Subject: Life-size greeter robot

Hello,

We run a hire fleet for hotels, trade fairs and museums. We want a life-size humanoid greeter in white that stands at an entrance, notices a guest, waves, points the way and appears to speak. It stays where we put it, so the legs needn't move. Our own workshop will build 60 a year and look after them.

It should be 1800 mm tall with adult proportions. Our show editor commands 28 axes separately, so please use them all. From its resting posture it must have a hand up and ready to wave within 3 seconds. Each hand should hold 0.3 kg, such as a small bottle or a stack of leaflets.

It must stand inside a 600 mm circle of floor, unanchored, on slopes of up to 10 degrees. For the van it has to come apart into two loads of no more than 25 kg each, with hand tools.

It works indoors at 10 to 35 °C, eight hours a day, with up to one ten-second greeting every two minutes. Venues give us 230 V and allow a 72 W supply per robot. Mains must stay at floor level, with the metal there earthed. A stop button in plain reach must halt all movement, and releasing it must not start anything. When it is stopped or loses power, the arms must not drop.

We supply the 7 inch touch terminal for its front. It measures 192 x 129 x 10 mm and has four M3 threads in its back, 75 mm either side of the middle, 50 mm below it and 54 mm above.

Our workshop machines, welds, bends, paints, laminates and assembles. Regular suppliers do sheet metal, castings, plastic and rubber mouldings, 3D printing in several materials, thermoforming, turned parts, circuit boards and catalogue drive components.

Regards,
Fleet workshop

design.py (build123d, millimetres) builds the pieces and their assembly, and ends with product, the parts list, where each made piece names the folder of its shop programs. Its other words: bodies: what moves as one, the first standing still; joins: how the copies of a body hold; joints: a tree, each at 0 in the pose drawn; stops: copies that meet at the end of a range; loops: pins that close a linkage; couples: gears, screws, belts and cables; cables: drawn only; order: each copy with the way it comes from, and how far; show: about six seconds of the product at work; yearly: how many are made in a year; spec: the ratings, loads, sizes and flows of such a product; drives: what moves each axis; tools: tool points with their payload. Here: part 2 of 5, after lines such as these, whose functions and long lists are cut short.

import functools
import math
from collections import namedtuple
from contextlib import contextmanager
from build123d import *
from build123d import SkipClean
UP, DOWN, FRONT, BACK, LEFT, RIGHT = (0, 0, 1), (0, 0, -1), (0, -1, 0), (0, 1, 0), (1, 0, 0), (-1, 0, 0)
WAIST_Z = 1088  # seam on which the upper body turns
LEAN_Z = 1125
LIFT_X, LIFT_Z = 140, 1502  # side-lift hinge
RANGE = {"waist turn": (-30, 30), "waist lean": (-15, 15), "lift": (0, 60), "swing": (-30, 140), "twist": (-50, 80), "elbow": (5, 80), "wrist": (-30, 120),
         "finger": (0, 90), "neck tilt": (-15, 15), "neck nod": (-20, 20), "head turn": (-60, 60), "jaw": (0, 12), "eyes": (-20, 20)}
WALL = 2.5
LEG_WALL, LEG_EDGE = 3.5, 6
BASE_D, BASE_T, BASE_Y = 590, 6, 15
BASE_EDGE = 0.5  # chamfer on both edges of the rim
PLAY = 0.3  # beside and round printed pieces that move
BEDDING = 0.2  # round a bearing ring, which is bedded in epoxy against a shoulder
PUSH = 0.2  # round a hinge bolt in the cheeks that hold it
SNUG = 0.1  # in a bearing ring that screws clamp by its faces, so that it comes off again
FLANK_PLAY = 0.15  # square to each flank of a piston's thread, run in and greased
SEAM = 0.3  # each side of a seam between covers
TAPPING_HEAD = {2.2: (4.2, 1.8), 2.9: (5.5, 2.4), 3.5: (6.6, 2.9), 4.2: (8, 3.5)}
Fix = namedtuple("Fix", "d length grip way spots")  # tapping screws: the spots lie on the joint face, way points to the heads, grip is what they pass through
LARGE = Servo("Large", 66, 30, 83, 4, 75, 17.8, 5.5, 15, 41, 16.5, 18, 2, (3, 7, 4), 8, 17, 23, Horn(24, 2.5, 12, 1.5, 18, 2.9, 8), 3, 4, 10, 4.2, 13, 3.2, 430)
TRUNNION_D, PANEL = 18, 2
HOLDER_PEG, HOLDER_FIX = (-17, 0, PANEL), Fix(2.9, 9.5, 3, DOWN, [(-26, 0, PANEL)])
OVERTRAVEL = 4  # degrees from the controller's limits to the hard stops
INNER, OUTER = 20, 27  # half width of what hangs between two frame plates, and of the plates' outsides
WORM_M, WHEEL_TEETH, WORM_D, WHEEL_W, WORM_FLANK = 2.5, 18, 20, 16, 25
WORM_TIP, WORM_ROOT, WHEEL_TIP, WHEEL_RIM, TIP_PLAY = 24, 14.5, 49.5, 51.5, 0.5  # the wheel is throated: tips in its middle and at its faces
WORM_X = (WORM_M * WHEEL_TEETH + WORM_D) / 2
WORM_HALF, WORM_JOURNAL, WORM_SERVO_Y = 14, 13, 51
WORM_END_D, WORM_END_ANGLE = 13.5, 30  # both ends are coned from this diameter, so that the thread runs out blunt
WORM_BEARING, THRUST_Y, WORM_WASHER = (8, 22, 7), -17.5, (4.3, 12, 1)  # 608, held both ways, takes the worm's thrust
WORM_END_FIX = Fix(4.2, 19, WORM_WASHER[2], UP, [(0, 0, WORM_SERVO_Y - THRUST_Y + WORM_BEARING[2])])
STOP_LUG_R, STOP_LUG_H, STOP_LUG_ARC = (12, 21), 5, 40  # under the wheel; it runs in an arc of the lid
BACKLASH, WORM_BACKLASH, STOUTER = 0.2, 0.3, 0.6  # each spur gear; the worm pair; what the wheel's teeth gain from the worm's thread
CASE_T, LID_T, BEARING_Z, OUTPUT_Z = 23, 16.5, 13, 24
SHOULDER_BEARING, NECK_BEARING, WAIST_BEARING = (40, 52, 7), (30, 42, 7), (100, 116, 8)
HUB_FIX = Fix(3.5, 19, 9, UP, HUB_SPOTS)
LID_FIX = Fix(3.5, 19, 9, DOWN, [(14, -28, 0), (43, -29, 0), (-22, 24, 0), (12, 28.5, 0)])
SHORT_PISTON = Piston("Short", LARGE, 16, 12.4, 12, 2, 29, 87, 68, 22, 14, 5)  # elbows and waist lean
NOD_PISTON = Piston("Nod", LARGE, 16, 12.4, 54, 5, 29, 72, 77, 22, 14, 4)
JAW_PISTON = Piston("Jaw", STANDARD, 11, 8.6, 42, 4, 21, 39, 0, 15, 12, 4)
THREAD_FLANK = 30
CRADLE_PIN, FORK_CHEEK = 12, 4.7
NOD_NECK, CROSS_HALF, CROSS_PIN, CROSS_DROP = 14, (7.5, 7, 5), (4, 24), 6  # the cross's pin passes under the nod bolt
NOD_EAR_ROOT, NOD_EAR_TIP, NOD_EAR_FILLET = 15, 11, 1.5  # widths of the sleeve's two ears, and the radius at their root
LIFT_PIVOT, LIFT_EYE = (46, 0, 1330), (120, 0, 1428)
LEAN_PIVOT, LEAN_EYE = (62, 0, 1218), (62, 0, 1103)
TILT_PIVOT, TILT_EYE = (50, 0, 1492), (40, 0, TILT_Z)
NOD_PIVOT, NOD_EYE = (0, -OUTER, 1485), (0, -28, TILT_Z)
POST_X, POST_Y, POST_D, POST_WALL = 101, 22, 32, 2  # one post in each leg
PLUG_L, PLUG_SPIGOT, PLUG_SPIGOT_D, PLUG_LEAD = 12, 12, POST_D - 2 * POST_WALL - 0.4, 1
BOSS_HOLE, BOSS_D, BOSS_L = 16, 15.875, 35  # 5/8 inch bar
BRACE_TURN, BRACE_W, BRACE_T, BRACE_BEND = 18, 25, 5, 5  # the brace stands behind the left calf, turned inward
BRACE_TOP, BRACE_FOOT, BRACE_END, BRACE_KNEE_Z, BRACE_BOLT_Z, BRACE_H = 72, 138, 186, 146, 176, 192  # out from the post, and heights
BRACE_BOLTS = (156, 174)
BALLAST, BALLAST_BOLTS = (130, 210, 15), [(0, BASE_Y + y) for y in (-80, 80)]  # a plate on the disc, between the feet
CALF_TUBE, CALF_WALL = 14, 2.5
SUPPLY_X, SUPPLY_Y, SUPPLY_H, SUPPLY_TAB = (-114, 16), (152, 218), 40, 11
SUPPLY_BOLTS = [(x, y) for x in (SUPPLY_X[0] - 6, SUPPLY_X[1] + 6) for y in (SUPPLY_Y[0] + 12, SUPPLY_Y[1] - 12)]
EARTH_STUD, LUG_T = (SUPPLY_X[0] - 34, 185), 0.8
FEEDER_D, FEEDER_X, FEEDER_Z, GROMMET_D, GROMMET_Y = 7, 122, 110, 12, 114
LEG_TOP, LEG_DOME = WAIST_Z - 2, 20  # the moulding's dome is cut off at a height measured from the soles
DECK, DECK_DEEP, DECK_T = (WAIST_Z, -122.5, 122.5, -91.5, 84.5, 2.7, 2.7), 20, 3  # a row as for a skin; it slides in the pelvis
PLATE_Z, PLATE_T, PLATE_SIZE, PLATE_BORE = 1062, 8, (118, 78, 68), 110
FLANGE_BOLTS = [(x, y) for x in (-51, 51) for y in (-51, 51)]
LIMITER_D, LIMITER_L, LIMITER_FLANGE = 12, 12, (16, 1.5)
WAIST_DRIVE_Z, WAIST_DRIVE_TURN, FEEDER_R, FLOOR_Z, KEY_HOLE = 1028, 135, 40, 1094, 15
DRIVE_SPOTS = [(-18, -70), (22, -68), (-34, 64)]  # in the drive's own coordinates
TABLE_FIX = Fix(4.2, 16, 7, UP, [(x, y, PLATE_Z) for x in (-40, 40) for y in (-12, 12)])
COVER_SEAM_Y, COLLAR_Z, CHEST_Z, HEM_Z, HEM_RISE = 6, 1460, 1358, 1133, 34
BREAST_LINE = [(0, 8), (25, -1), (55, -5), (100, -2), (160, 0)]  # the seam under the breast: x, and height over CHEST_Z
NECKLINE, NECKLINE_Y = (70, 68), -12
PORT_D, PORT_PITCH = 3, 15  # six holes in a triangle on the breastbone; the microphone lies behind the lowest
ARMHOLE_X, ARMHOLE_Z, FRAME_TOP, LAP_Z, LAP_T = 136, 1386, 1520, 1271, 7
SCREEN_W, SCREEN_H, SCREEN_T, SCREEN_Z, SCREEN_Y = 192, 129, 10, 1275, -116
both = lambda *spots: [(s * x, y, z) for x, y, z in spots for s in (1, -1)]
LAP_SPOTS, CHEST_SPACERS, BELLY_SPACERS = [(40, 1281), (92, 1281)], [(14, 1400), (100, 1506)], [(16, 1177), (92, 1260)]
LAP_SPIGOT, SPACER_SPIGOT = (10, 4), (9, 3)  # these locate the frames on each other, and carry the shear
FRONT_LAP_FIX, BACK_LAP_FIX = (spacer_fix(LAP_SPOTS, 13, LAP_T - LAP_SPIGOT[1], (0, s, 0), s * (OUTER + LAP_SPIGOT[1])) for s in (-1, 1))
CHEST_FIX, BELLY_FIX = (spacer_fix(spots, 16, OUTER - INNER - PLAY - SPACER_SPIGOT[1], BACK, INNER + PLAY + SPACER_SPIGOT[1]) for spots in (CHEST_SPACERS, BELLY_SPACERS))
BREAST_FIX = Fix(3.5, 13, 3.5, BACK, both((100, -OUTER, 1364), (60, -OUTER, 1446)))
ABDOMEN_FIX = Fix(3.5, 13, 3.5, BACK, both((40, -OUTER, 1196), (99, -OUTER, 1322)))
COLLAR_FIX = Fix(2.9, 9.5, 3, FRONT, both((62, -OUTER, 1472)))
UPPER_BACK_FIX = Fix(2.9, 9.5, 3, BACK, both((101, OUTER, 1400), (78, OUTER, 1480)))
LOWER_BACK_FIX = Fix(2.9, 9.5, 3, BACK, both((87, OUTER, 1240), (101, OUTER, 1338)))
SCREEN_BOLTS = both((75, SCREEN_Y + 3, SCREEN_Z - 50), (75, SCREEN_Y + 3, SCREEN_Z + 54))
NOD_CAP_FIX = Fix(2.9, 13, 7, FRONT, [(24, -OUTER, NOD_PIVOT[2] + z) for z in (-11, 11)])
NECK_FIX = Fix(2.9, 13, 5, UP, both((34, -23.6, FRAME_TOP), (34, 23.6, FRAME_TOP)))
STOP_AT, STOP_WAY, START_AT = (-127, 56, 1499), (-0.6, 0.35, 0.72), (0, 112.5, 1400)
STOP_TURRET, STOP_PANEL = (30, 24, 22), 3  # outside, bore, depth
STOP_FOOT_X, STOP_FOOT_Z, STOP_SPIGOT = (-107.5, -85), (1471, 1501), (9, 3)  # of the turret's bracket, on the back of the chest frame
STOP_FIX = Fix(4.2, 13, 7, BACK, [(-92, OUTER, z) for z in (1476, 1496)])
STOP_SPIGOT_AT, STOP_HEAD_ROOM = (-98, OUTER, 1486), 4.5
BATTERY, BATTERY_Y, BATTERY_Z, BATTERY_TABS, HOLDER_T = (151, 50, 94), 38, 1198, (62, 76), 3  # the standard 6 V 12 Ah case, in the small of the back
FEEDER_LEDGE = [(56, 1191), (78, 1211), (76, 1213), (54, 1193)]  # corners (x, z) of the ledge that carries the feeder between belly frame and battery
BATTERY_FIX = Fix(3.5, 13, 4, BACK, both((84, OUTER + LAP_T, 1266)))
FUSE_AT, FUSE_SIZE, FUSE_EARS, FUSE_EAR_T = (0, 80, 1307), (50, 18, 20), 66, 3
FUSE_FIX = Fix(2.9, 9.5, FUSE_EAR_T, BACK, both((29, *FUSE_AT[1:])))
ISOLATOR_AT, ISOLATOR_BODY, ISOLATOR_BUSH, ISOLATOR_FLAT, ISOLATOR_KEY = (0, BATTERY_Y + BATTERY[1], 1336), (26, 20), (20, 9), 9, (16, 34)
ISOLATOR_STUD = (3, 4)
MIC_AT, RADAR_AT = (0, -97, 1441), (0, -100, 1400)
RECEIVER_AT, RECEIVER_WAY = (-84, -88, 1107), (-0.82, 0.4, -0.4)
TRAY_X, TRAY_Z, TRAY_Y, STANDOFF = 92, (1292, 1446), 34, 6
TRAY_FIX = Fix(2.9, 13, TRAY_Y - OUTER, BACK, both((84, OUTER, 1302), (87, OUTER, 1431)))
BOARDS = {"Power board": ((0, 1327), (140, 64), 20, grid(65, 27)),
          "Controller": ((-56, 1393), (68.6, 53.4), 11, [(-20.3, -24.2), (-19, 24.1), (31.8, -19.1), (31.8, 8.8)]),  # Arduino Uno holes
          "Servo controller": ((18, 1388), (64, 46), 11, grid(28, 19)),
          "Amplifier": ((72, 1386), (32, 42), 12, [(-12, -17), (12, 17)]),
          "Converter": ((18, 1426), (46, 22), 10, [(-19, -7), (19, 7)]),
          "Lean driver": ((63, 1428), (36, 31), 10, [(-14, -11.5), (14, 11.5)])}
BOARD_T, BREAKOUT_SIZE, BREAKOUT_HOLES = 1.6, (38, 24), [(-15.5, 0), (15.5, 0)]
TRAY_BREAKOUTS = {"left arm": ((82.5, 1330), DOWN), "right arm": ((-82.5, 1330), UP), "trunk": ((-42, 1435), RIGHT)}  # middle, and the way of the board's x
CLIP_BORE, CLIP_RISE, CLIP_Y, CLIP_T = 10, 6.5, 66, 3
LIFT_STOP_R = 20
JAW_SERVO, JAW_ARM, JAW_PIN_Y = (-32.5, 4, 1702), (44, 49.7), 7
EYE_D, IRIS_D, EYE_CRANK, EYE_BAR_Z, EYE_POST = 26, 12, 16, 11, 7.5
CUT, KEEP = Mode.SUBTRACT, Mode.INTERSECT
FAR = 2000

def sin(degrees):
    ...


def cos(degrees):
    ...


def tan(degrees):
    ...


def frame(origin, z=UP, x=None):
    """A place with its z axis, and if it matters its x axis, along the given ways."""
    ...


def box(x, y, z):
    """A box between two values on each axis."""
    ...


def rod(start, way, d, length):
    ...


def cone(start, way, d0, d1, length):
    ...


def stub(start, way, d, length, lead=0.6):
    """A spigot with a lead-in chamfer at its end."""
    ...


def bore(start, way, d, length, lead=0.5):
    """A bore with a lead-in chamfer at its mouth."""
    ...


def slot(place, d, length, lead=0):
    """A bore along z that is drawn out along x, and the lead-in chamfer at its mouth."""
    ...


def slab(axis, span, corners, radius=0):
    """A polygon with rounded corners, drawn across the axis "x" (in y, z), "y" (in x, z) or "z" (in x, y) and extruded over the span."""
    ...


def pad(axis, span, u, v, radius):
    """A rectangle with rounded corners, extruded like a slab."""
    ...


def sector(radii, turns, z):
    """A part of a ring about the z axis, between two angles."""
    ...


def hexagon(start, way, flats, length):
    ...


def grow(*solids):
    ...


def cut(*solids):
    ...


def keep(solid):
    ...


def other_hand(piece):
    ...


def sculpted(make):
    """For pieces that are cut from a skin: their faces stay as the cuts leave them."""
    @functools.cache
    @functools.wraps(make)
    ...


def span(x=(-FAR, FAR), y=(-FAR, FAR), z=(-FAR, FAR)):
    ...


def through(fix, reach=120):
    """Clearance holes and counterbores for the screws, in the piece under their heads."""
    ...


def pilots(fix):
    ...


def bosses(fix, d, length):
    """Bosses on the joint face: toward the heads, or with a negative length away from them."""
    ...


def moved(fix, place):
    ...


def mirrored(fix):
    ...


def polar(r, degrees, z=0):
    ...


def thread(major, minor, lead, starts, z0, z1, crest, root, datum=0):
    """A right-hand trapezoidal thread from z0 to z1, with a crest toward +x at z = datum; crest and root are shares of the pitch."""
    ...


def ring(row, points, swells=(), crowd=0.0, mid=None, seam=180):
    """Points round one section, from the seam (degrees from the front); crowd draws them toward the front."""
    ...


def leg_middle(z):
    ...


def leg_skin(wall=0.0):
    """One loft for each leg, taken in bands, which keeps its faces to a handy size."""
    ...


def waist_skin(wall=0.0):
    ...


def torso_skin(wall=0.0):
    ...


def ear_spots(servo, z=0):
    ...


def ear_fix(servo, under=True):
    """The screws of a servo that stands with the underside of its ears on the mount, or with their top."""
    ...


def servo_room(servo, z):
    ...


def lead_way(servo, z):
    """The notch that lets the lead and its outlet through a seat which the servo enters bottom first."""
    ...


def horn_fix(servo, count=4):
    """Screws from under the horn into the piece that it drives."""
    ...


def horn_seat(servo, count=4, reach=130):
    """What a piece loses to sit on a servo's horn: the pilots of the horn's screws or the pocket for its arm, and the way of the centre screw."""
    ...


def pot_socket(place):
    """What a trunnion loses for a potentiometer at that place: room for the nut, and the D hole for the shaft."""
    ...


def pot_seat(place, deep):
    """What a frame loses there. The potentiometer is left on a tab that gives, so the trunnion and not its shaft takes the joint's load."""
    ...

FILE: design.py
def make_pot_holder():
    """Takes a side lift's potentiometer onto the closed chest, and off it again; drawn about the potentiometer."""
    (x, _, _), = HOLDER_FIX.spots
    with BuildPart() as holder:
        grow(rod((0, 0, 0), UP, 26, PANEL), pad("z", (PANEL - HOLDER_FIX.grip, PANEL), (x - 5, -10), (-7, 7), 3), stub(HOLDER_PEG, UP, 4, 3, 0.4))
        cut(*pot_seat(Location(), 1), *through(HOLDER_FIX))
    return holder.part


def make_earth_lug():
    """Toothed ring terminal; its barrel points to +x."""
    with BuildPart() as lug:
        grow(rod((0, 0, 0), UP, 8, LUG_T), box((0, 8), (-1.8, 1.8), (0, LUG_T)), rod((6, 0, 2), LEFT, 3.8, 7))
        cut(rod((0, 0, 0), UP, 4.3, LUG_T))
    return lug.part


def make_screen():
    """7 inch touch terminal; the active area is 154 x 87."""
    with BuildPart() as screen:
        grow(pad("y", (SCREEN_Y - SCREEN_T, SCREEN_Y), (-SCREEN_W / 2, SCREEN_W / 2), (SCREEN_Z - SCREEN_H / 2, SCREEN_Z + SCREEN_H / 2), 6))
        fillet(screen.edges().group_by(Axis.Y)[0], 2)
        cut(box((-77, 77), (SCREEN_Y - SCREEN_T, SCREEN_Y - SCREEN_T + 0.8), (SCREEN_Z - 43.5, SCREEN_Z + 43.5)))
        cut(*[rod((x, SCREEN_Y, z), FRONT, 3, 7) for x, _, z in SCREEN_BOLTS])
        cut(*[rod((87, SCREEN_Y - SCREEN_T, SCREEN_Z + z), BACK, 5, 0.5) for z in (6, 20, 34, 48)])  # touch keys
    return screen.part


def make_supply():
    (x0, x1), (y0, y1) = SUPPLY_X, SUPPLY_Y
    with BuildPart() as supply:
        grow(pad("x", SUPPLY_X, SUPPLY_Y, (BASE_T, BASE_T + SUPPLY_H), 2), pad("z", (BASE_T, BASE_T + 2), (x0 - SUPPLY_TAB, x1 + SUPPLY_TAB), (y0 + 5, y1 - 5), 3))
        cut(*[rod((x, y, 0), UP, 4.5, 10) for x, y in SUPPLY_BOLTS])
        cut(*[box((x0 + 12 + 6 * k, x0 + 15 + 6 * k), (y0 + 16, y1 - 10), (BASE_T + SUPPLY_H - 2, 60)) for k in range(10)])  # vents
        cut(pad("y", (y1 - 16, y1), (x0 + 12, x0 + 36.5), (BASE_T + 12, BASE_T + 28.5), 2))  # IEC C14 inlet
        grow(box((x0 + 46, x0 + 59), (y1, y1 + 3), (BASE_T + 10, BASE_T + 30)))  # mains switch
    return supply.part


def board_blank(size, holes, d=3.2):
    with BuildPart() as board:
        with BuildSketch():
            RectangleRounded(*size, 2)
            with Locations(*holes):
                Circle(d / 2, mode=CUT)
        extrude(amount=BOARD_T)
    return board.part


def shield_pins():
    """The two rows by which the shield is plugged onto the controller."""
    top = BOARD_T + BOARDS["Controller"][2]
    return [box((-13, 13), (s * 23.8, s * 24.44), (top - 6, top)) for s in (-1, 1)]


def make_module(name):
    """A bought board, with its rows of plugs and its largest chip."""
    _, (wide, deep), high, holes = BOARDS[name]
    with BuildPart() as module:
        grow(board_blank((wide, deep), holes))
        grow(box((-0.2 * wide, 0.2 * wide), (-0.15 * deep, 0.15 * deep), (BOARD_T, BOARD_T + 3)))
        grow(*[box((-0.21 * wide, 0.21 * wide), (s * (deep / 2 - 1), s * deep * 0.36), (BOARD_T, BOARD_T + high)) for s in (-1, 1)])
        if name == "Controller":
            cut(*shield_pins())
    return module.part


def make_shield():
    _, (wide, deep), high, _ = BOARDS["Controller"]
    z = BOARD_T + high
    with BuildPart() as shield:
        grow(pad("z", (z, z + BOARD_T), (-28, 28), (-deep / 2, deep / 2), 2))
        grow(*[box((-20, 20), (y - 3.8, y + 3.8), (z + BOARD_T, z + 10)) for y in (-12, 12)], *shield_pins())
    return shield.part


def make_speaker():
    """40 mm loudspeaker: its rim lies on z = 0 and it sounds toward +z."""
    with BuildPart() as speaker:
        with BuildSketch(Plane.XZ):
            Polygon((0, -5.5), (8.5, -5.5), (8.5, -3.5), (16.3, -3.5), (17.4, -1.2), (20, -1.2), (20, 0), (17.4, 0), (6, -2.2), (0, -1), align=None)
        revolve(axis=Axis.Z)
    return speaker.part


def make_iris():
    """Dark glass cabochon, flush with the eyeball, which looks toward -y."""
    with BuildPart() as iris:
        Sphere(EYE_D / 2)
        keep(rod((0, 3 - EYE_D / 2, 0), FRONT, IRIS_D, 4))
    return iris.part


def make_microphone():
    with BuildPart() as capsule:
        grow(stub((0, 0, 0), UP, 9.7, 4.5, 0.4))
    return capsule.part


def make_radar():
    with BuildPart() as radar:
        grow(box((-18, 18), (-8.5, 8.5), (0, 1.2)), box((-10, 2), (-3, 3), (1.2, 3)))
    return radar.part


def make_receiver():
    with BuildPart() as receiver:
        grow(pad("z", (0, 34), (-7, 7), (-5, 5), 4), cone((0, 0, 0), DOWN, 9, 4, 9))
        chamfer(receiver.edges().group_by(Axis.Z)[-1], 1.5)
    return receiver.part


def make_stop_button():
    """16 mm emergency stop: the collar seats on z = 0."""
    with BuildPart() as button:
        grow(rod((0, 0, 13), UP, 30, 14))
        fillet(button.edges().group_by(Axis.Z)[-1], 7)
        grow(rod((0, 0, 0), UP, 20, 5), rod((0, 0, 5), UP, 13, 8), rod((0, 0, 0), DOWN, 16, 9.5), pad("z", (-24, -9.5), (-5.8, 5.8), (-5.8, 5.8), 1.5))
    return button.part


def make_stop_nut():
    with BuildPart() as nut:
        grow(rod((0, 0, -3), DOWN, 20, 4))
        cut(rod((0, 0, 0), DOWN, 16, 8))
    return nut.part


def make_start_button():
    """12 mm push button: the bezel seats on z = 0."""
    with BuildPart() as button:
        grow(stub((0, 0, 0), UP, 14, 1.5, 0.5), stub((0, 0, 1.5), UP, 8, 1.5, 0.4), rod((0, 0, 0), DOWN, 12, 10), rod((0, 0, -10), DOWN, 10, 7))
    return button.part


def make_start_nut():
    with BuildPart() as nut:
        grow(hexagon((0, 0, -4), DOWN, 14, 2.5))
        cut(rod((0, 0, 0), DOWN, 12, 8))
    return nut.part


def make_battery():
    (long, deep, high), (x, y) = BATTERY, BATTERY_TABS
    with BuildPart() as battery:
        grow(pad("z", (BATTERY_Z, BATTERY_Z + high), (-long / 2, long / 2), (BATTERY_Y, BATTERY_Y + deep), 2))
        grow(*twins(slab("y", (y - 3.15, y + 3.15), [(u, BATTERY_Z + high + v) for u, v in ((x + 8.8, 0), (x + 8.8, 5), (x, 5), (x, 4.2), (x + 8, 4.2), (x + 8, 0))])))  # 6.3 mm tabs
    return battery.part


def make_main_fuse():
    """Covered holder with a bolt-down MIDI fuse: its base lies on z = 0, and a lead enters at each end."""
    (long, high, wide), pitch = FUSE_SIZE, FUSE_FIX.spots[0][0]
    with BuildPart() as holder:
        grow(pad("z", (0, high), (-long / 2, long / 2), (-wide / 2, wide / 2), 3))
        chamfer(holder.edges().group_by(Axis.Z)[-1], 2)
        grow(pad("z", (0, FUSE_EAR_T), (-FUSE_EARS / 2, FUSE_EARS / 2), (-5, 5), 3))
        cut(*[rod((s * pitch, 0, 0), UP, FUSE_FIX.d + 0.4, FUSE_EAR_T) for s in (-1, 1)])
    return holder.part


def isolator_bush(play, z):
    """Its flat keeps the switch from turning in the panel."""
    return rod((0, 0, z[0]), UP, ISOLATOR_BUSH[0] + play, z[1] - z[0]) & span(y=(-FAR, ISOLATOR_FLAT + play / 2))


def make_isolator():
    """Battery switch with its key: the body's front lies on z = 0, and it has one covered stud at the side and one behind."""
    (d, deep), (_, bush), (key_d, key_z) = ISOLATOR_BODY, ISOLATOR_BUSH, ISOLATOR_KEY
    with BuildPart() as switch:
        grow(stub((0, 0, 0), DOWN, d, deep, 1.5), rod((0, 0, -deep / 2), RIGHT, 11, d / 2 + 2), rod((*ISOLATOR_STUD, -deep), DOWN, 11, 1), isolator_bush(0, (0, bush)))
        grow(stub((0, 0, bush), UP, key_d, key_z - bush - 11), pad("x", (-2.5, 2.5), (-key_d / 2, key_d / 2), (key_z - 14, key_z), 3))
    return switch.part


def make_isolator_nut():
    with BuildPart() as nut:
        grow(hexagon((0, 0, HOLDER_T), UP, 24, 4))
        cut(rod((0, 0, 0), UP, ISOLATOR_BUSH[0], 10))
    return nut.part


# ================================================================ Worm drive
WORM_SERVO = frame((WORM_X, WORM_SERVO_Y, 0), FRONT, LEFT)
WORM_POT = frame((0, 0, -LID_T), UP, LEFT)
WORM_EARS = moved(ear_fix(LARGE, False), WORM_SERVO)
CLIP_EARS = WORM_EARS._replace(length=WORM_EARS.length + CLIP_T, grip=WORM_EARS.grip + CLIP_T, spots=WORM_EARS.spots[:2])
WORM_PITCH = math.pi * WORM_M


def worm_thread_width(r):
    return WORM_PITCH / 2 - STOUTER + (WORM_D - 2 * r) * tan(WORM_FLANK)


def make_worm():
    """On its servo's axis; one start, greased. Its horn floats on the spline, so the ball bearing on the far end takes all the thrust."""
    middle, seat, (d, _, wide) = WORM_SERVO_Y, WORM_SERVO_Y - THRUST_Y, WORM_BEARING
    crest, root = worm_thread_width(WORM_TIP / 2) / WORM_PITCH, 1 - worm_thread_width(WORM_ROOT / 2) / WORM_PITCH
    rim = WORM_TIP / 2 + 1
    with BuildPart() as worm:
        with BuildSketch(Plane.XZ):
            end = [(0, WORM_HALF), (WORM_END_D / 2, WORM_HALF), (rim, WORM_HALF - (rim - WORM_END_D / 2) * tan(WORM_END_ANGLE))]
            Polygon(*[(r, middle - z) for r, z in end], *[(r, middle + z) for r, z in reversed(end)], align=None)
        revolve(axis=Axis.Z)
        keep(thread(WORM_TIP, WORM_ROOT, WORM_PITCH, 1, middle - WORM_HALF - 1, middle + WORM_HALF + 1, crest, root, middle))
        grow(rod((0, 0, LARGE.seat), UP, LARGE.horn.d, 5.7), rod((0, 0, LARGE.seat), UP, WORM_JOURNAL, middle - WORM_HALF - LARGE.seat))
        grow(rod((0, 0, middle + WORM_HALF), UP, WORM_WASHER[1], seat - middle - WORM_HALF), stub((0, 0, seat), UP, d - SNUG, wide, 0.4))
        cut(*pilots(horn_fix(LARGE)), *pilots(WORM_END_FIX))
    return worm.part


def wheel_flank(r, z, side):
    """The angle to which the worm, rolling through, clears the wheel's gap at that radius and height."""
    reached = []
    for turn in (k / 4 for k in range(-180, 181)):
        inward = WORM_X - r * cos(turn)
        if (radius := math.hypot(inward, z)) <= WORM_TIP / 2 + TIP_PLAY + 1e-6:
            flank = WORM_PITCH * math.atan2(z, inward) / (2 * math.pi) + side * (worm_thread_width(radius) + WORM_BACKLASH) / 2
            reached.append(side * (turn - math.degrees((r * sin(turn) - flank) / (WORM_M * WHEEL_TEETH / 2))))
    return side * max(reached)


def wheel_section(z):
    """The teeth at one height, with a gap toward +x."""
    root, tip = WORM_X - math.sqrt((WORM_TIP / 2 + TIP_PLAY) ** 2 - z * z), (WHEEL_TIP + (WHEEL_RIM - WHEEL_TIP) * (2 * z / WHEEL_W) ** 2) / 2
    radii, step_, edges = [root + (tip - root) * (i / 7) ** 2 for i in range(8)], 360 / WHEEL_TEETH, []
    flanks = [[(r, wheel_flank(r, z, side)) for r in radii] for side in (1, -1)]
    for k in range(WHEEL_TEETH):
        rise, fall = [polar(r, k * step_ + turn, z) for r, turn in flanks[0]], [polar(r, (k + 1) * step_ + turn, z) for r, turn in reversed(flanks[1])]
        edges += [Edge.make_spline(rise, parameters=list(range(8))), Edge.make_line(rise[-1], fall[0]), Edge.make_spline(fall, parameters=list(range(8))),
                  Edge.make_line(fall[-1], polar(root, (k + 1) * step_ + flanks[0][0][1], z))]
    return Wire(edges)


def make_worm_wheel():
    """Throated, with rounded roots: the teeth wrap the worm and bear across their face."""
    d, _, wide = SHOULDER_BEARING
    half = WHEEL_W / 2
    with BuildPart() as wheel:
        grow(Solid.make_loft([wheel_section(half * k / 3) for k in range(-3, 4)]))
        grow(rod((0, 0, half), UP, 43, BEARING_Z - half), stub((0, 0, BEARING_Z), UP, d - SNUG, wide))
        grow(rod((0, 0, -half), DOWN, 23, 1 - PLAY), stub((0, 0, 0), DOWN, TRUNNION_D, LID_T - PANEL - PLAY))
        grow(sector(STOP_LUG_R, (180 - STOP_LUG_ARC / 2, 180 + STOP_LUG_ARC / 2), (-half - STOP_LUG_H, -half)))
        cut(*pot_socket(WORM_POT), *pilots(HUB_FIX), pad("z", (BEARING_Z + wide - 3.5, 30), (-5.1, 5.1), (-5.1, 5.1), 1))
    return wheel.part


def housing_half(z):
    """The outline of both halves, with the rooms of wheel, worm, thrust bearing and servo."""
    ears_y, (_, od, wide) = WORM_SERVO_Y - LARGE.ear_t, WORM_BEARING
    on_axis = lambda y0, y1, d: rod((WORM_X, y0, 0), BACK, d, y1 - y0)
    with BuildPart() as half:
        grow(pad("z", z, (-33, 20), (-33, 33), 26), pad("z", z, (-9, 49), (-33, 42), 8), pad("z", z, (6, 49), (-35, -20), 5), pad("z", z, (-27, 20), (14, ears_y), 2), pad("z", z, (10, 58), (32, ears_y), 2))
        cut(rod((0, 0, -WHEEL_W / 2 - 1), UP, 53, BEARING_Z + WHEEL_W / 2), on_axis(-WORM_HALF - 0.5, WORM_HALF + 0.5, 26), on_axis(0, 30, WORM_JOURNAL + PLAY), on_axis(21.5, 36, 25.5))
        cut(on_axis(THRUST_Y - wide, THRUST_Y, od + SNUG), on_axis(THRUST_Y - wide - 1.5, 0, 16), on_axis(-31, 0, WORM_WASHER[1] + 1.5))
        cut(box((WORM_X + LARGE.near - LARGE.length - 0.3, WORM_X + LARGE.near + 0.3), (33.5, 60), (-15.3, 15.3) if z[1] else (-20, 20)), *pilots(WORM_EARS))
    return half.part


@functools.cache
def make_worm_case_left():
    _, od, wide = SHOULDER_BEARING
    with BuildPart() as case:
        grow(housing_half((0, CASE_T)))
        cut(bore((0, 0, BEARING_Z - 1.1), UP, od + BEDDING, wide + 1.1, 0.4), rod((0, 0, 0), UP, od - 3.5, CASE_T), *pilots(LID_FIX))
        datum, other = map(Vector, LID_FIX.spots[::2])
        cut(bore(datum, UP, 6.2, 2), *slot(frame(other, UP, datum - other), 6.2, 2, 0.5))  # the lid's first spigot locates it, and the second clocks it
    return case.part


def make_worm_case_right():
    return other_hand(make_worm_case_left())


def stop_arc(joint, sense=1):
    """The room of the wheel's lug in a lid. Its ends are that joint's hard stops; sense is the way that the wheel turns with the joint."""
    low, high = sorted(sense * angle for angle in RANGE[joint])
    more, (r0, r1) = OVERTRAVEL + STOP_LUG_ARC / 2, STOP_LUG_R
    return sector((r0 - PLAY, r1 + PLAY), (180 + low - more, 180 + high + more), (-WHEEL_W / 2 - STOP_LUG_H - 0.5, -WHEEL_W / 2))


def worm_pot(joint, sense=1):
    """The place of the potentiometer's body, turned so that the middle of its track is the middle of that joint's range."""
    return WORM_POT * Rot(0, 0, sense * sum(RANGE[joint]) / 2)


@functools.cache
def worm_lid(joint, sense=1):
    with BuildPart() as lid:
        grow(housing_half((-LID_T, 0)), *[stub(p, UP, 6, 1.6, 0.3) for p in LID_FIX.spots[::2]])
        cut(*pot_seat(worm_pot(joint, sense), LID_T - PANEL - WHEEL_W / 2 - 1), *through(LID_FIX, 10), *[rod(p, UP, LID_FIX.d + 0.4, 2) for p in LID_FIX.spots])
    return lid.part


def make_cable_clip():
    """Stands under the two ear screws at a servo's long end, in the servo's coordinates; the wrapped looms snap into its eye."""
    tail, y = LARGE.near - LARGE.length, WORM_SERVO_Y - CLIP_Y
    x = tail - CLIP_RISE
    with BuildPart() as clip:
        grow(pad("z", (-CLIP_T, 0), (tail - 8.5, tail - PLAY), (-13.5, 13.5), 2), box((tail - 8.5, tail - PLAY), (-4, 4), (y, 0)), rod((x, -4, y), BACK, CLIP_BORE + 4.4, 8))
        cut(span(x=(tail - PLAY, FAR)), rod((x, -5, y), BACK, CLIP_BORE, 10), box((x - CLIP_BORE, x), (-5, 5), (y - 2, y + 2)), *[rod(p, DOWN, LARGE.fix + 0.4, CLIP_T) for p in ear_spots(LARGE)[:2]])
    return clip.part


def output_spigot(place):
    """What a link has to sit on a worm wheel: a ring that clamps the bearing, and a square dog."""
    top = BEARING_Z + SHOULDER_BEARING[2]
    return [s.moved(place) for s in (rod((0, 0, top), UP, 43.5, OUTPUT_Z - top + 1), pad("z", (top - 3, top + 1), (-5, 5), (-5, 5), 1.2))]


# ================================================================ Screw pistons
def make_cradle(servo):
    """Holds a piston's servo, and swings on two trunnions along y."""
    middle, half = servo.near - servo.length / 2, servo.width / 2 + 0.25
    with BuildPart() as cradle:
        grow(pad("z", (servo.ear_t - servo.fix_l - 1, 0), (middle - servo.ears / 2 - 0.5, middle + servo.ears / 2 + 0.5), (-half - 4, half + 4), 3))
        grow(*[s for y in (-1, 1) for s in (rod((0, y * half, 0), (0, y, 0), 17, INNER - half), stub((0, y * INNER, 0), (0, y, 0), CRADLE_PIN, OUTER - INNER - PLAY))])
        grow(pad("z", (-0.45 * servo.down, 0), (servo.near - servo.length + 1, servo.near - 1), (-half - 4, half + 4), 2))  # deep rails carry the thrust to the trunnions
        cut(servo_room(servo, (-servo.down, 20)), lead_way(servo, (-servo.down, 20)), *pilots(ear_fix(servo)))
    return cradle.part


def piston_thread(piston, z0, z1, nut=False):
    """The screw's thread, or the room for it in the nut; the play is measured square to the flank, however steep the lead."""
    pitch, depth = piston.lead / piston.starts, (piston.major - piston.minor) / 2
    flats = pitch - 2 * depth * tan(THREAD_FLANK)
    end_play = 2 * FLANK_PLAY * math.hypot(1, tan(THREAD_FLANK), piston.lead / (math.pi * (piston.minor + depth)))
    more, wider = (2 * PLAY, end_play - 2 * PLAY * tan(THREAD_FLANK)) if nut else (0, 0)
    return thread(piston.major + more, piston.minor + more, piston.lead, piston.starts, z0, z1, (0.46 * flats + wider) / pitch, (0.54 * flats - wider) / pitch)


def make_piston_screw(piston):
    """Screwed straight to the servo's horn."""
    servo = piston.servo
    with BuildPart() as screw:
        grow(piston_thread(piston, piston.foot, piston.top))
        grow(rod((0, 0, servo.seat), UP, servo.horn.d, piston.foot - servo.seat))
        cut(*horn_seat(servo))
    return screw.part


def nut_thread(piston):
    return piston_thread(piston, -1, piston.nut + 1, nut=True)


def make_piston_sleeve(piston):
    """The nut is its lower end, z = 0; the eye lies along y. The nod sleeve has a fork there, which takes the cross."""
    forked, d, eye_d, eye = piston is NOD_PISTON, piston.sleeve_d, 2 * piston.pin + 6, piston.sleeve
    shoulder = eye - (NOD_NECK + 5 if forked else 9)
    with BuildPart() as sleeve:
        grow(rod((0, 0, 0), UP, d, shoulder))
        if forked:
            root, pin_z, half, gap = eye - NOD_NECK, eye - CROSS_DROP, CROSS_PIN[1] / 2, CROSS_HALF[0] + PLAY
            side = symmetric([(NOD_EAR_ROOT / 2, shoulder), (NOD_EAR_ROOT / 2, root), (NOD_EAR_TIP / 2, pin_z)])
            grow(stub((0, 0, shoulder), UP, d, root - shoulder, 1), slab("x", (-half, half), side), rod((-half, 0, pin_z), LEFT, NOD_EAR_TIP, 2 * half))
            cut(pad("y", (-d, d), (-gap, gap), (root, eye + d), NOD_EAR_FILLET), *[bore((s * half, 0, pin_z), (-s, 0, 0), CROSS_PIN[0] + PLAY, half, 0.3) for s in (-1, 1)])
        else:
            grow(cone((0, 0, shoulder), UP, d, eye_d - 2, 9), rod((0, -d / 2, eye), BACK, eye_d, d))
            cut(rod((0, -d, eye), BACK, piston.pin + PLAY, 2 * d))
        cut(rod((0, 0, piston.nut), UP, piston.major + 1, shoulder - piston.nut), rod((0, 0, shoulder - 4), BACK, 4, d))  # room for the screw, and a grease hole
        cut(nut_thread(piston))
    return sleeve.part


def make_nod_cross():
    """Turns and slides on the nod bolt, along y, and rocks on a pin that runs right through it: the head may tilt, but the sleeve can't spin."""
    long, wide, wall = CROSS_HALF
    with BuildPart() as cross:
        grow(pad("x", (-long, long), (-wide, wide), (-CROSS_DROP - wall, wall), 3))
        cut(bore((0, -wide, 0), BACK, NOD_PISTON.pin + PLAY, 2 * wide, 0.3), bore((long, 0, -CROSS_DROP), RIGHT, CROSS_PIN[0], 2 * long, 0.3))
    return cross.part


def make_jaw_nut():
    """Its flat slides on the jaw's arm, whose pin runs in the slot."""
    flat, half = JAW_ARM[0] - PLAY + JAW_SERVO[0], JAW_PISTON.sleeve_d / 2 + 0.5
    with BuildPart() as nut:
        grow(pad("z", (0, JAW_PISTON.nut), (-half, flat), (-half, half), 1.5))
        cut(box((flat - 3, flat + 1), (-10, 10), [JAW_PISTON.nut / 2 + s * (JAW_PISTON.pin + PLAY) / 2 for s in (-1, 1)]), nut_thread(JAW_PISTON))
    return nut.part


def fork(piston, eye, corners, cheek=FORK_CHEEK, play=PUSH):
    """The two cheeks that take a piston's eye, across y; corners are (x, z)."""
    gap = piston.sleeve_d / 2 + PLAY
    x, y, z = eye
    cheeks = [slab("y", (y + s * gap, y + s * (gap + cheek)), corners).fuse(rod((x, y + s * gap, z), (0, s, 0), 2 * piston.pin + 6, cheek)) for s in (-1, 1)]
    return [c - rod((x, y - 30, z), BACK, piston.pin + play, 60) for c in cheeks]


# ================================================================ Stand and legs
BRACE_PLACE = Location((POST_X, POST_Y, 0), (0, 0, 90 + BRACE_TURN))  # x runs out from the post
BRACE_SPOTS = [tuple((BRACE_PLACE * Pos(t, 0, 0)).position)[:2] for t in BRACE_BOLTS]
BRACE_WAY = polar(1, 90 + BRACE_TURN)
BRACE_ANGLE = math.degrees(math.atan2(BRACE_KNEE_Z - BASE_T, BRACE_FOOT - BRACE_TOP))
WAIST_DRIVE = Location((0, 0, WAIST_DRIVE_Z), (0, 0, WAIST_DRIVE_TURN))
DRIVE_FIX = moved(Fix(4.2, 19, PLATE_T, UP, [(x, y, PLATE_Z - PLATE_T - WAIST_DRIVE_Z) for x, y in DRIVE_SPOTS]), WAIST_DRIVE)
FEEDER_AT = polar(FEEDER_R, WAIST_DRIVE_TURN + 180)
POSTS = [(s * POST_X, POST_Y) for s in (1, -1)]
SUPPORT_BOLT, POST_BOLT, BRACE_BOLT, SUPPLY_BOLT = 8, 8, 5, 4


def make_base():
    with BuildPart() as base:
        grow(rod((0, BASE_Y, 0), UP, BASE_D, BASE_T))
        chamfer(base.edges().filter_by(GeomType.CIRCLE), BASE_EDGE)
        cut(*[s for x, y in POSTS for s in (rod((x, y, 0), UP, POST_BOLT + 1, BASE_T), cone((x, y, 0), UP, 2.24 * POST_BOLT, 0.1, 1.12 * POST_BOLT - 0.05))])
        cut(*[rod((x, y, 0), UP, BRACE_BOLT, BASE_T) for x, y in (*BRACE_SPOTS, *BALLAST_BOLTS)], *[rod((x, y, 0), UP, SUPPLY_BOLT, BASE_T) for x, y in (*SUPPLY_BOLTS, EARTH_STUD)])
    return base.part


def make_ballast():
    """Bare like the disc, so that it is earthed through it."""
    wide, deep, high = BALLAST
    with BuildPart() as ballast:
        grow(pad("z", (BASE_T, BASE_T + high), (-wide / 2, wide / 2), (BASE_Y - deep / 2, BASE_Y + deep / 2), 10))
        chamfer(ballast.edges().group_by(Axis.Z)[-1], 1)
        cut(*[rod((x, y, BASE_T), UP, BRACE_BOLT + 0.6, high) for x, y in BALLAST_BOLTS])
    return ballast.part


def make_post_plug():
    """Welded into each end of a post, and tapped M8 through; its outer face is z = 0."""
    with BuildPart() as plug_:
        grow(stub((0, 0, PLUG_L), DOWN, POST_D, PLUG_L, PLUG_LEAD), stub((0, 0, PLUG_L), UP, PLUG_SPIGOT_D, PLUG_SPIGOT, PLUG_LEAD))
        cut(rod((0, 0, 0), UP, POST_BOLT, PLUG_L + PLUG_SPIGOT))
    return plug_.part


POST_Z, CALF_L = BASE_T + PLUG_L, BRACE_TOP + POST_D / 2 - BOSS_L
POST_L = PLATE_Z - PLATE_T - PLUG_L - POST_Z


def tube(d, wall, length):
    with BuildPart() as cut_length:
        with BuildSketch():
            Circle(d / 2)
            Circle(d / 2 - wall, mode=CUT)
        extrude(amount=length)
    return cut_length.part


def make_post():
    """The left one, drilled across for the brace's boss."""
    with BuildPart() as post:
        grow(make_right_post())
        cut(rod((-POST_D, 0, BRACE_BOLT_Z - POST_Z), LEFT, BOSS_HOLE, 2 * POST_D))
    return post.part


def make_right_post():
    return tube(POST_D, POST_WALL, POST_L)


def make_brace_boss():
    """Welded through the left post, and tapped M8."""
    return tube(BOSS_D, (BOSS_D - SUPPORT_BOLT) / 2, BOSS_L)

def make_calf_tube():
    return tube(CALF_TUBE, CALF_WALL, CALF_L)


def make_brace():
    """Bent flat: x runs out from the post."""
    with BuildPart() as brace:
        with BuildSketch(Plane.XZ) as side:
            lean = BRACE_T * math.tan(math.radians(BRACE_ANGLE / 2)), BRACE_T * math.tan(math.radians(45 - BRACE_ANGLE / 2))
            Polygon((BRACE_TOP, BRACE_H), (BRACE_TOP, BRACE_KNEE_Z), (BRACE_FOOT, BASE_T), (BRACE_END, BASE_T), (BRACE_END, BASE_T + BRACE_T), (BRACE_FOOT + lean[0], BASE_T + BRACE_T),
                    (BRACE_TOP + BRACE_T, BRACE_KNEE_Z + lean[1]), (BRACE_TOP + BRACE_T, BRACE_H), align=None)
            for x, z, r in ((BRACE_TOP, BRACE_KNEE_Z, BRACE_T), (BRACE_FOOT, BASE_T, BRACE_T), (BRACE_FOOT + lean[0], BASE_T + BRACE_T, 0), (BRACE_TOP + BRACE_T, BRACE_KNEE_Z + lean[1], 0)):
                fillet(side.vertices().sort_by_distance((x, z, 0))[0], BRACE_BEND + r)
        extrude(amount=BRACE_W / 2, both=True)
        cut(rod((0, 0, BRACE_BOLT_Z), LEFT, SUPPORT_BOLT + 1, 100), *[rod((t, 0, 0), UP, BRACE_BOLT + 0.6, 20) for t in BRACE_BOLTS])
    return brace.part


def make_waist_plate():
    a, b, r = PLATE_SIZE
    with BuildPart() as plate:
        with BuildSketch(Plane.XY.offset(PLATE_Z)):
            RectangleRounded(2 * a, 2 * b, r)
            Circle(PLATE_BORE / 2, mode=CUT)
            with Locations(*FLANGE_BOLTS):
                Circle(SUPPORT_BOLT / 2, mode=CUT)
            with Locations(*[(p.X, p.Y) for p in DRIVE_FIX.spots]):
                Circle((DRIVE_FIX.d + 0.4) / 2, mode=CUT)
            with Locations(*POSTS):
                Circle((POST_BOLT + 1) / 2, mode=CUT)
        extrude(amount=-PLATE_T)
    return plate.part


# The hole's mouth, its way, its diameter and depth: posts, calf tube, feeder
LEG_HOLES = [*[((x, y, BASE_T), UP, POST_D + 2, 8) for x, y in POSTS], (tuple(Vector(POST_X, POST_Y, BRACE_BOLT_Z) + BRACE_WAY * BRACE_TOP), tuple(-BRACE_WAY), 16, 34), ((FEEDER_X, 118, FEEDER_Z), FRONT, GROMMET_D, 20)]


@sculpted
def make_legs():
    with BuildPart() as legs:
        grow(leg_skin())
        cut(leg_skin(LEG_WALL))
        cut(span(z=(LEG_TOP, FAR)), *[rod(*hole) for hole in LEG_HOLES])
    return legs.part


# ================================================================ Waist
def key_holes():
    """Over the posts' two screws: without these the body lifts out of the legs, with the waist drive open beneath it."""
    return [rod((x, y, PLATE_Z), UP, KEY_HOLE, FLOOR_Z - PLATE_Z + 1) for x, y in POSTS]


def deck_outline(inset, z):
    _, x0, x1, y0, y1, *fullness = DECK
    return Face(Wire([Edge.make_spline(ring((z, x0 + inset, x1 - inset, y0 + inset, y1 - inset, *fullness), 32, mid=lambda _: leg_middle(LEG_TOP)), periodic=True)]))


def make_waist_deck():
    """Closes the pelvis, steadies it by a deep skirt, and clamps the outer ring of the ball race to the plate."""
    _, od, wide = WAIST_BEARING
    low, under = WAIST_Z - DECK_DEEP, WAIST_Z - DECK_T
    with BuildPart() as deck:
        loft([deck_outline(1, low), deck_outline(0, low + 3), deck_outline(0, WAIST_Z)], ruled=True)
        extrude(deck_outline(DECK_T, low), under - low, UP, mode=CUT)
        grow(rod((0, 0, PLATE_Z), UP, od + 9, under - PLATE_Z), *[rod((x, y, PLATE_Z), UP, 22, under - PLATE_Z) for x, y in FLANGE_BOLTS])
        cut(bore((0, 0, PLATE_Z), UP, od + BEDDING, wide), rod((0, 0, PLATE_Z), UP, od - 5, 40), *key_holes())
        cut(*[s for x, y in FLANGE_BOLTS for s in (rod((x, y, PLATE_Z), UP, LIMITER_D + PLAY, 40), rod((x, y, PLATE_Z + LIMITER_L - LIMITER_FLANGE[1]), UP, LIMITER_FLANGE[0] + 0.5, 40))])
    return deck.part


def make_waist_lid():
    z, ((ax, ay), (bx, by), (cx, cy)) = (-LID_T, 7 - LID_T), DRIVE_SPOTS
    arms = [(ax + 6, -31.5), (ax - 6, ay), (bx + 6, by), (bx + 6, -31.5)], [(-27, 14), (-38, 26), (cx - 6, cy), (cx + 6, cy), (-28, 44), (-26, 44)]
    with BuildPart() as lid:
        grow(worm_lid("waist turn").moved(WAIST_DRIVE))
        grow(*[slab("z", z, arm).moved(WAIST_DRIVE) for arm in arms], *bosses(DRIVE_FIX, 12, WAIST_DRIVE_Z - LID_T - PLATE_Z + PLATE_T))
        cut(*pilots(DRIVE_FIX), stop_arc("waist turn").moved(WAIST_DRIVE))
    return lid.part


def make_waist_hub():
    with BuildPart() as hub:
        grow(rod((0, 0, WAIST_DRIVE_Z + OUTPUT_Z), UP, WAIST_BEARING[0] + 6, PLATE_Z - WAIST_DRIVE_Z - OUTPUT_Z), *output_spigot(WAIST_DRIVE))
        cut(*through(moved(HUB_FIX, WAIST_DRIVE)), *pilots(TABLE_FIX), rod(FEEDER_AT + Vector(0, 0, PLATE_Z), DOWN, 14, 20))
    return hub.part


RING_TOP, RING_FOOT = 1172, WAIST_Z + 2


@sculpted
def make_waist_ring():
    """The band that turns on the pelvis. Its tower carries the lean axis, and its top is drawn in to clear the leaning torso."""
    d, _, wide = WAIST_BEARING
    x, _, z = LEAN_EYE
    with BuildPart() as ring_:
        grow(waist_skin() & span(z=(RING_FOOT, RING_TOP)))
        cut(waist_skin(WALL).cut(span(z=(0, FLOOR_Z)), box((-34, 34), (-110, -87), (1100, 1124))))
        cut(pad("y", (-110, -90), (-31, 31), (1103, 1121), 2), *[pad("y", (s * 60, s * 110), (u * x - 7, u * x + 7), (z - 7, z + 21), 5) for s in (-1, 1) for u in (-1, 1)])  # finger recess; windows for the eye bolts
        grow(rod((0, 0, PLATE_Z + wide), UP, d + 6, RING_FOOT - PLATE_Z - wide + 1), stub((0, 0, PLATE_Z + wide), DOWN, d - SNUG, wide))
        cut(rod((0, 0, PLATE_Z + TABLE_FIX.grip), UP, d - 3, 40))
        grow(slab("y", (-INNER, INNER), [(-26, PLATE_Z + 5), (26, PLATE_Z + 5), (13, LEAN_Z), (-13, LEAN_Z)]), rod((0, -INNER, LEAN_Z), BACK, 26, 2 * INNER))
        grow(*[stub((0, s * INNER, LEAN_Z), (0, s, 0), TRUNNION_D, OUTER - INNER - PLAY) for s in (-1, 1)])
        grow(*[c for s in (-1, 1) for c in fork(SHORT_PISTON, (s * x, 0, z), [(s * x - 12, FLOOR_Z - 1), (s * x + 12, FLOOR_Z - 1), (s * x + 7, z + 3), (s * x - 7, z + 3)])])
        grow(box((-4, 4), (-5, 12), (8, 26)).moved(RECEIVER_PLACE * Pos(0, 10, 0)))
        cut(*pot_socket(LEAN_POT), *through(TABLE_FIX, 20), rod(FEEDER_AT + Vector(0, 0, PLATE_Z), UP, 14, 20), pad("y", (-30, 30), (-10, 10), (1076, 1104), 5), *key_holes())
    return ring_.part


LEAN_POT = frame((0, OUTER + PANEL, LEAN_Z), FRONT, UP)
LIFT_POT = frame((LIFT_X, OUTER + PANEL, LIFT_Z), FRONT, LEFT)
STOP_PLACE, START_PLACE = frame(STOP_AT, STOP_WAY), frame(START_AT, BACK, LEFT)
FUSE_PLACE, ISOLATOR_PLACE = frame(FUSE_AT, BACK, LEFT), frame(ISOLATOR_AT, BACK, LEFT)
RECEIVER_PLACE = frame(RECEIVER_AT, RECEIVER_WAY, Vector(0.45, 0.9, 0).cross(Vector(RECEIVER_WAY)))


# ================================================================ Torso frame
def symmetric(corners):
    return corners + [(-x, z) for x, z in reversed(corners)]


def twins(*solids):
    return [t for s in solids for t in (s, s.mirror(Plane.YZ))]


ON_END = frame((0, 0, 0), LEFT, (0, cos(42), sin(42)))


def on_end(piece):
    """The chest frames are drawn as they stand in the sintering chamber: on end, and from corner to corner."""
    with BuildPart() as upright:
        grow(piece.moved(ON_END.inverse()))
    return upright.part


def cradle_bore(pivot, side):
    return bore((pivot[0], side * (INNER + PLAY), pivot[2]), (0, side, 0), CRADLE_PIN + PLAY, 8)


def spacers(spots):
    return twins(*[s for x, z in spots for s in (rod((x, -INNER - PLAY, z), BACK, 12, 2 * (INNER + PLAY)), stub((x, INNER + PLAY, z), BACK, *SPACER_SPIGOT))])


def spigot_seats(fix, spigot):
    """The seats of a frame's spigots, and the holes of the screws in them. The first is round and locates; the others are slots that point at it."""
    (d, deep), way, (datum, *others) = spigot, Vector(fix.way), map(Vector, fix.spots)
    holes = [bore(datum - way * deep, way, d + PLAY, deep), *through(fix._replace(spots=[datum]))]
    for place in (frame(spot, way, datum - spot) for spot in others):
        holes += [*slot(place * Pos(0, 0, -deep), d + PLAY, deep, 0.5), *slot(place, fix.d + 0.4, fix.grip), *slot(place * Pos(0, 0, fix.grip), TAPPING_HEAD[fix.d][0] + 0.7, 20)]
    return holes


def lap_spots(side):
    return both(*[(x, side * OUTER, z) for x, z in LAP_SPOTS])


def driver_ways(*fixes):
    """Through a back frame, in line with the screws of the front covers."""
    return [rod((x, 0, z), BACK, 8, 40) for fix in fixes for x, _, z in fix.spots]


def chest_plate(side):
    y, wide = (side * (INNER + PLAY), side * OUTER), (-40, 40)
    stop = [(LIFT_X, LIFT_Z + LIFT_STOP_R), (LIFT_X - 6, LIFT_Z + LIFT_STOP_R), (LIFT_X - 18, 1514)]  # the side lift's hard stop
    with BuildPart() as plate:
        grow(slab("y", y, symmetric([(102, LAP_Z + PLAY), (108, 1340), (108, 1478), (LIFT_X, LIFT_Z - 12), *stop, (108, 1514), (60, FRAME_TOP)])))
        grow(*twins(rod((LIFT_X, y[0], LIFT_Z), (0, side, 0), 26, OUTER - INNER - PLAY)))
        grow(*[stub(p, (0, side, 0), *LAP_SPIGOT) for p in lap_spots(side)])
        cut(pad("y", wide, (-INNER - PLAY, INNER + PLAY), (1436, 1540), 3), pad("y", wide, (-24, 24), (1296, 1378), 10))  # the nod servo stands in the notch
        cut(*twins(pad("y", wide, (34, 80), (1352, 1430), 10), pad("y", wide, (84, 100), (1442, 1470), 6), pad("y", wide, (32, 70), (1292, 1308), 6), cradle_bore(LIFT_PIVOT, side), cradle_bore(TILT_PIVOT, side)))
        cut(*twins(bore((LIFT_X, y[0], LIFT_Z), (0, side, 0), TRUNNION_D + PLAY, 8)), *pilots(NECK_FIX))
    return plate.part


def belly_plate(side):
    y = side * (INNER + PLAY)
    with BuildPart() as plate:
        grow(slab("y", (y, side * OUTER), symmetric([(13, LEAN_Z), (30, 1166), (80, 1212), (101, 1250), (102, LAP_Z)])), rod((0, y, LEAN_Z), (0, side, 0), 28, OUTER - INNER - PLAY + PANEL * (side > 0)))
        grow(*twins(pad("y", (side * OUTER, side * (OUTER + LAP_T)), (30, 100), (LAP_Z - 20, LAP_Z + 18), 5)))  # straps that lap the chest frame
        cut(pad("y", (-40, 40), (-24, 24), (1186, 1256), 10), *twins(cradle_bore(LEAN_PIVOT, side)))
    return plate.part


def make_chest_frame_front():
    with BuildPart() as plate:
        grow(chest_plate(-1), *spacers(CHEST_SPACERS))
        cut(*twins(rod(NOD_PIVOT, LEFT, CRADLE_PIN + PLAY, OUTER + PLAY)))
        cut(*[hole for fix in (FRONT_LAP_FIX, CHEST_FIX, COLLAR_FIX, NOD_CAP_FIX, mirrored(NOD_CAP_FIX)) for hole in pilots(fix)], *through(BREAST_FIX, 4), *through(ABDOMEN_FIX, 4))
    return on_end(plate.part)


def make_chest_frame_back():
    with BuildPart() as plate:
        grow(chest_plate(1), *twins(box((26, 90), (OUTER, OUTER + 6), (1502, 1506)), box((26, 30), (OUTER, OUTER + 6), (1452, 1502))))  # ribs
        cut(*twins(bore(HOLDER_PEG, UP, 4 + PLAY, 3.5, 0.3).moved(LIFT_POT), *pilots(moved(HOLDER_FIX, LIFT_POT))), *spigot_seats(CHEST_FIX, SPACER_SPIGOT))
        cut(*pilots(BACK_LAP_FIX), *pilots(UPPER_BACK_FIX), *pilots(LOWER_BACK_FIX), *pilots(TRAY_FIX), *driver_ways(BREAST_FIX, ABDOMEN_FIX))
        cut(*pilots(STOP_FIX), bore(STOP_SPIGOT_AT, FRONT, STOP_SPIGOT[0] + PUSH, STOP_SPIGOT[1] + PLAY))
    return on_end(plate.part)


def make_belly_frame_front():
    with BuildPart() as plate:
        grow(belly_plate(-1), *spacers(BELLY_SPACERS))
        cut(bore((0, -INNER - PLAY, LEAN_Z), FRONT, TRUNNION_D + PLAY, 8), *spigot_seats(FRONT_LAP_FIX, LAP_SPIGOT), *pilots(BELLY_FIX), *through(ABDOMEN_FIX, 4))
    return plate.part


def make_belly_frame_back():
    shelf = BATTERY_Z - HOLDER_T
    with BuildPart() as plate:
        grow(belly_plate(1))
        grow(*twins(slab("x", (25, 31), [(OUTER, shelf - 8), (BATTERY_Y + 10, shelf - 4), (BATTERY_Y + 10, shelf), (BATTERY_Y, shelf), (BATTERY_Y, LAP_Z - 4), (OUTER, LAP_Z - 4)])))  # the battery bears on these ribs
        grow(slab("y", (OUTER, BATTERY_Y - PLAY), FEEDER_LEDGE, 1))  # keeps the feeder out of the gap that closes between battery and waist ring
        cut(*pot_seat(LEAN_POT, OUTER - INNER - PLAY), *spigot_seats(BACK_LAP_FIX, LAP_SPIGOT), *spigot_seats(BELLY_FIX, SPACER_SPIGOT), *pilots(LOWER_BACK_FIX), *pilots(BATTERY_FIX), *driver_ways(ABDOMEN_FIX))
    return plate.part


def make_battery_holder():
    """A strap that draws the battery against the belly frame's ribs, with a shelf under it and a lip over it. On the lip stand a bay for the main fuse and a panel for the isolator."""
    (long, deep, high), (x, y, z) = BATTERY, BATTERY_FIX.spots[0]
    side, back, top = long / 2 + PLAY, BATTERY_Y + deep, BATTERY_Z + high + PLAY
    (_, floor, middle), bay_x, bay_z = FUSE_AT, FUSE_EARS / 2 + 1, FUSE_SIZE[2] / 2 + 1
    roof, cheek = middle + bay_z + HOLDER_T, ISOLATOR_BODY[0] / 2 + 5
    with BuildPart() as holder:
        grow(pad("z", (z - 14, z + 8), (-side - HOLDER_T, side + HOLDER_T), (y, back + HOLDER_T), 2), pad("y", (y, y + BATTERY_FIX.grip), (-x - 6, x + 6), (z - 14, z + 8), 3))
        grow(pad("x", (-60, 60), (BATTERY_Y + 1, back + HOLDER_T), (BATTERY_Z - HOLDER_T, BATTERY_Z), 1), box((-60, 60), (back, back + HOLDER_T), (BATTERY_Z - 1, z)))
        grow(pad("x", (-40, 40), (back - 8, back + HOLDER_T), (z, top + HOLDER_T), 1))
        grow(pad("x", (-bay_x, bay_x), (floor - 5, back + HOLDER_T), (top, roof), 1), *bosses(FUSE_FIX, 8, -9))
        grow(pad("y", (back, back + HOLDER_T), (-cheek, cheek), (roof - 6, ISOLATOR_AT[2] + cheek - 3), 4))
        cut(pad("x", (-FAR, FAR), (floor, back + 9), (middle - bay_z, middle + bay_z), 0.8), *pilots(FUSE_FIX), isolator_bush(PLAY, (-1, 9)).moved(ISOLATOR_PLACE))
        cut(box((-side, side), (0, back), (BATTERY_Z, top)), pad("y", (back, FAR), (-36, 36), (BATTERY_Z + 14, z - 20), 8), *through(BATTERY_FIX))
    return holder.part


def make_stop_bracket():
    """Turret of the stop button, on a solid buttress that leads a blow into the chest frame; the cover carries none of it."""
    (d, room, deep), (x0, x1), (z0, z1), (x, y, _) = STOP_TURRET, STOP_FOOT_X, STOP_FOOT_Z, STOP_AT
    top = OUTER + STOP_FIX.grip
    with BuildPart() as bracket:
        grow(stub((0, 0, -deep), UP, d, deep, 1).moved(STOP_PLACE), pad("y", (OUTER, top), STOP_FOOT_X, STOP_FOOT_Z, 3), stub(STOP_SPIGOT_AT, FRONT, *STOP_SPIGOT))
        grow(slab("z", (z0 + 6, z1 - 1), [(x0 + 0.5, OUTER + 1), (x1 - 0.5, OUTER + 1), (x1 - 0.5, top + 2), (x0 + 6, y + 5), (x + 5, y + 5), (x + 5, y - 20), (x0 + 0.5, OUTER + 2)]))
        cut(*[hole.moved(STOP_PLACE) for hole in (rod((0, 0, -STOP_PANEL), DOWN, room, deep + 8), bore((0, 0, 0), DOWN, 16 + PLAY, deep, 0.3))], *through(STOP_FIX))
        for (u, _, v), s in zip(STOP_FIX.spots, (-1, 1)):  # the screws' heads lie in open corners of the buttress
            cut(pad("y", (top, y + 10), (u - STOP_HEAD_ROOM, x1 + 10), sorted((v - s * STOP_HEAD_ROOM, v + s * 15)), 4))
    return bracket.part


def make_nod_cap():
    """Closes the bearing of one trunnion of the nod cradle; drawn about that trunnion's axis."""
    x, y, z = NOD_CAP_FIX.spots[0][0], NOD_PIVOT[1], NOD_PIVOT[2]
    fix = moved(NOD_CAP_FIX, Pos(-x, -y, -z))
    with BuildPart() as cap:
        grow(box((INNER + PLAY - x, x - INNER - PLAY), (-10, 0), (-16, 16)))
        cut(rod((-10, 0, 0), LEFT, CRADLE_PIN + PLAY, 20), *[rod(p, FRONT, fix.d + 0.4, 12) for p in fix.spots], *[box((-5, 5), (-12, -fix.grip), (s * 7.5, s * 20)) for s in (-1, 1)])
    return cap.part


def board_place(name):
    x, z = BOARDS[name][0]
    return frame((x, TRAY_Y + STANDOFF, z), BACK, RIGHT)


def breakout_place(name):
    (x, z), way = TRAY_BREAKOUTS[name]
    return frame((x, TRAY_Y + STANDOFF, z), BACK, way)


def board_fix(place, holes, d=2.9):
    return moved(Fix(d, 9.5 if d > 2.5 else 6.5, BOARD_T, UP, [(x, y, 0) for x, y in holes]), place)


def make_board_tray():
    fixes = [board_fix(board_place(name), holes) for name, (_, _, _, holes) in BOARDS.items()] + [board_fix(breakout_place(name), BREAKOUT_HOLES, 2.2) for name in TRAY_BREAKOUTS]
    with BuildPart() as tray:
        grow(pad("y", (TRAY_Y - 3, TRAY_Y), (-TRAY_X, TRAY_X), TRAY_Z, 5), *bosses(TRAY_FIX, 10, TRAY_Y - OUTER), *[b for fix in fixes for b in bosses(fix, 7, -STANDOFF - 1)])
        cut(*through(TRAY_FIX), *[hole for fix in fixes for hole in pilots(fix)], pad("y", (0, 60), (-50, 50), (1308, 1346), 8), *[rod((x, 0, z), BACK, 9, 60) for x, _, z in both((14, 0, 1400))])
        cut(pad("y", (0, 60), (-21, 21), (1438, 1460), 3))  # the neck servos' leads pass here
    return tray.part


def make_power_board():
    _, size, _, holes = BOARDS["Power board"]
    return board_blank(size, holes)


def make_breakout_board():
    return board_blank(BREAKOUT_SIZE, BREAKOUT_HOLES, 2.4)


# ================================================================ Torso covers
def torso_cover(y, z, inside=(), outside=()):
    """The part of the torso's shell in those spans; inside stands in the room, outside is cut away."""
    part = span(y=y, z=z)
    hem = Solid.extrude(Face(Wire([Edge.make_spline([(x, -200, HEM_Z + HEM_RISE * (abs(x) / 130) ** 3) for x in range(-150, 151, 30)]),
                                   *Wire.make_polygon([(150, -200, HEM_Z + HEM_RISE * (150 / 130) ** 3), (150, -200, 1000), (-150, -200, 1000), (-150, -200, HEM_Z + HEM_RISE * (150 / 130) ** 3)], close=False).edges()])), (0, 400, 0))
    armhole = pad("y", (-200, 200), (ARMHOLE_X, 200), (ARMHOLE_Z, 1600), 10), pad("x", (121, 200), (-37, 120), (ARMHOLE_Z + 4, 1600), 8)
    neck = Solid.extrude(Face(Wire.make_ellipse(*NECKLINE, Plane.XY.offset(1500))).moved(Pos(0, NECKLINE_Y, 0)), (0, 0, 100))
    room = torso_skin(WALL).cut(*inside) if inside else torso_skin(WALL)
    with BuildPart() as cover:
        grow(torso_skin() & part)
        cut(room)
        cut(*([hem] if z[0] < HEM_Z else []), *(twins(*armhole) if z[1] > ARMHOLE_Z else []), *([neck] if z[1] > FRAME_TOP else []))
        if outside:
            cut(*outside)
    return cover.part


FRONT_HALF, BACK_HALF = (-FAR, COVER_SEAM_Y - SEAM), (COVER_SEAM_Y + SEAM, FAR)


def ports(rows):
    return [rod((PORT_PITCH * (k - row / 2), -80, MIC_AT[2] + PORT_PITCH * cos(30) * row), FRONT, PORT_D, 50) for row in rows for k in range(row + 1)]


def beyond_breast(side):
    """What lies above (1) or below (-1) the seam under the breast, and the seam's gap."""
    line = [Vector(x, -200, CHEST_Z + rise - side * SEAM) for x, rise in BREAST_LINE]
    flip, corner = lambda p: Vector(-p.X, p.Y, p.Z), line[-1] + Vector(0, 0, side * 40)
    edges = [Edge.make_spline(line), Edge.make_spline([flip(p) for p in line]), *Wire.make_polygon([line[-1], corner, flip(corner), flip(line[-1])], close=False).edges()]
    return Solid.extrude(Face(Wire(edges)), (0, 400, 0))
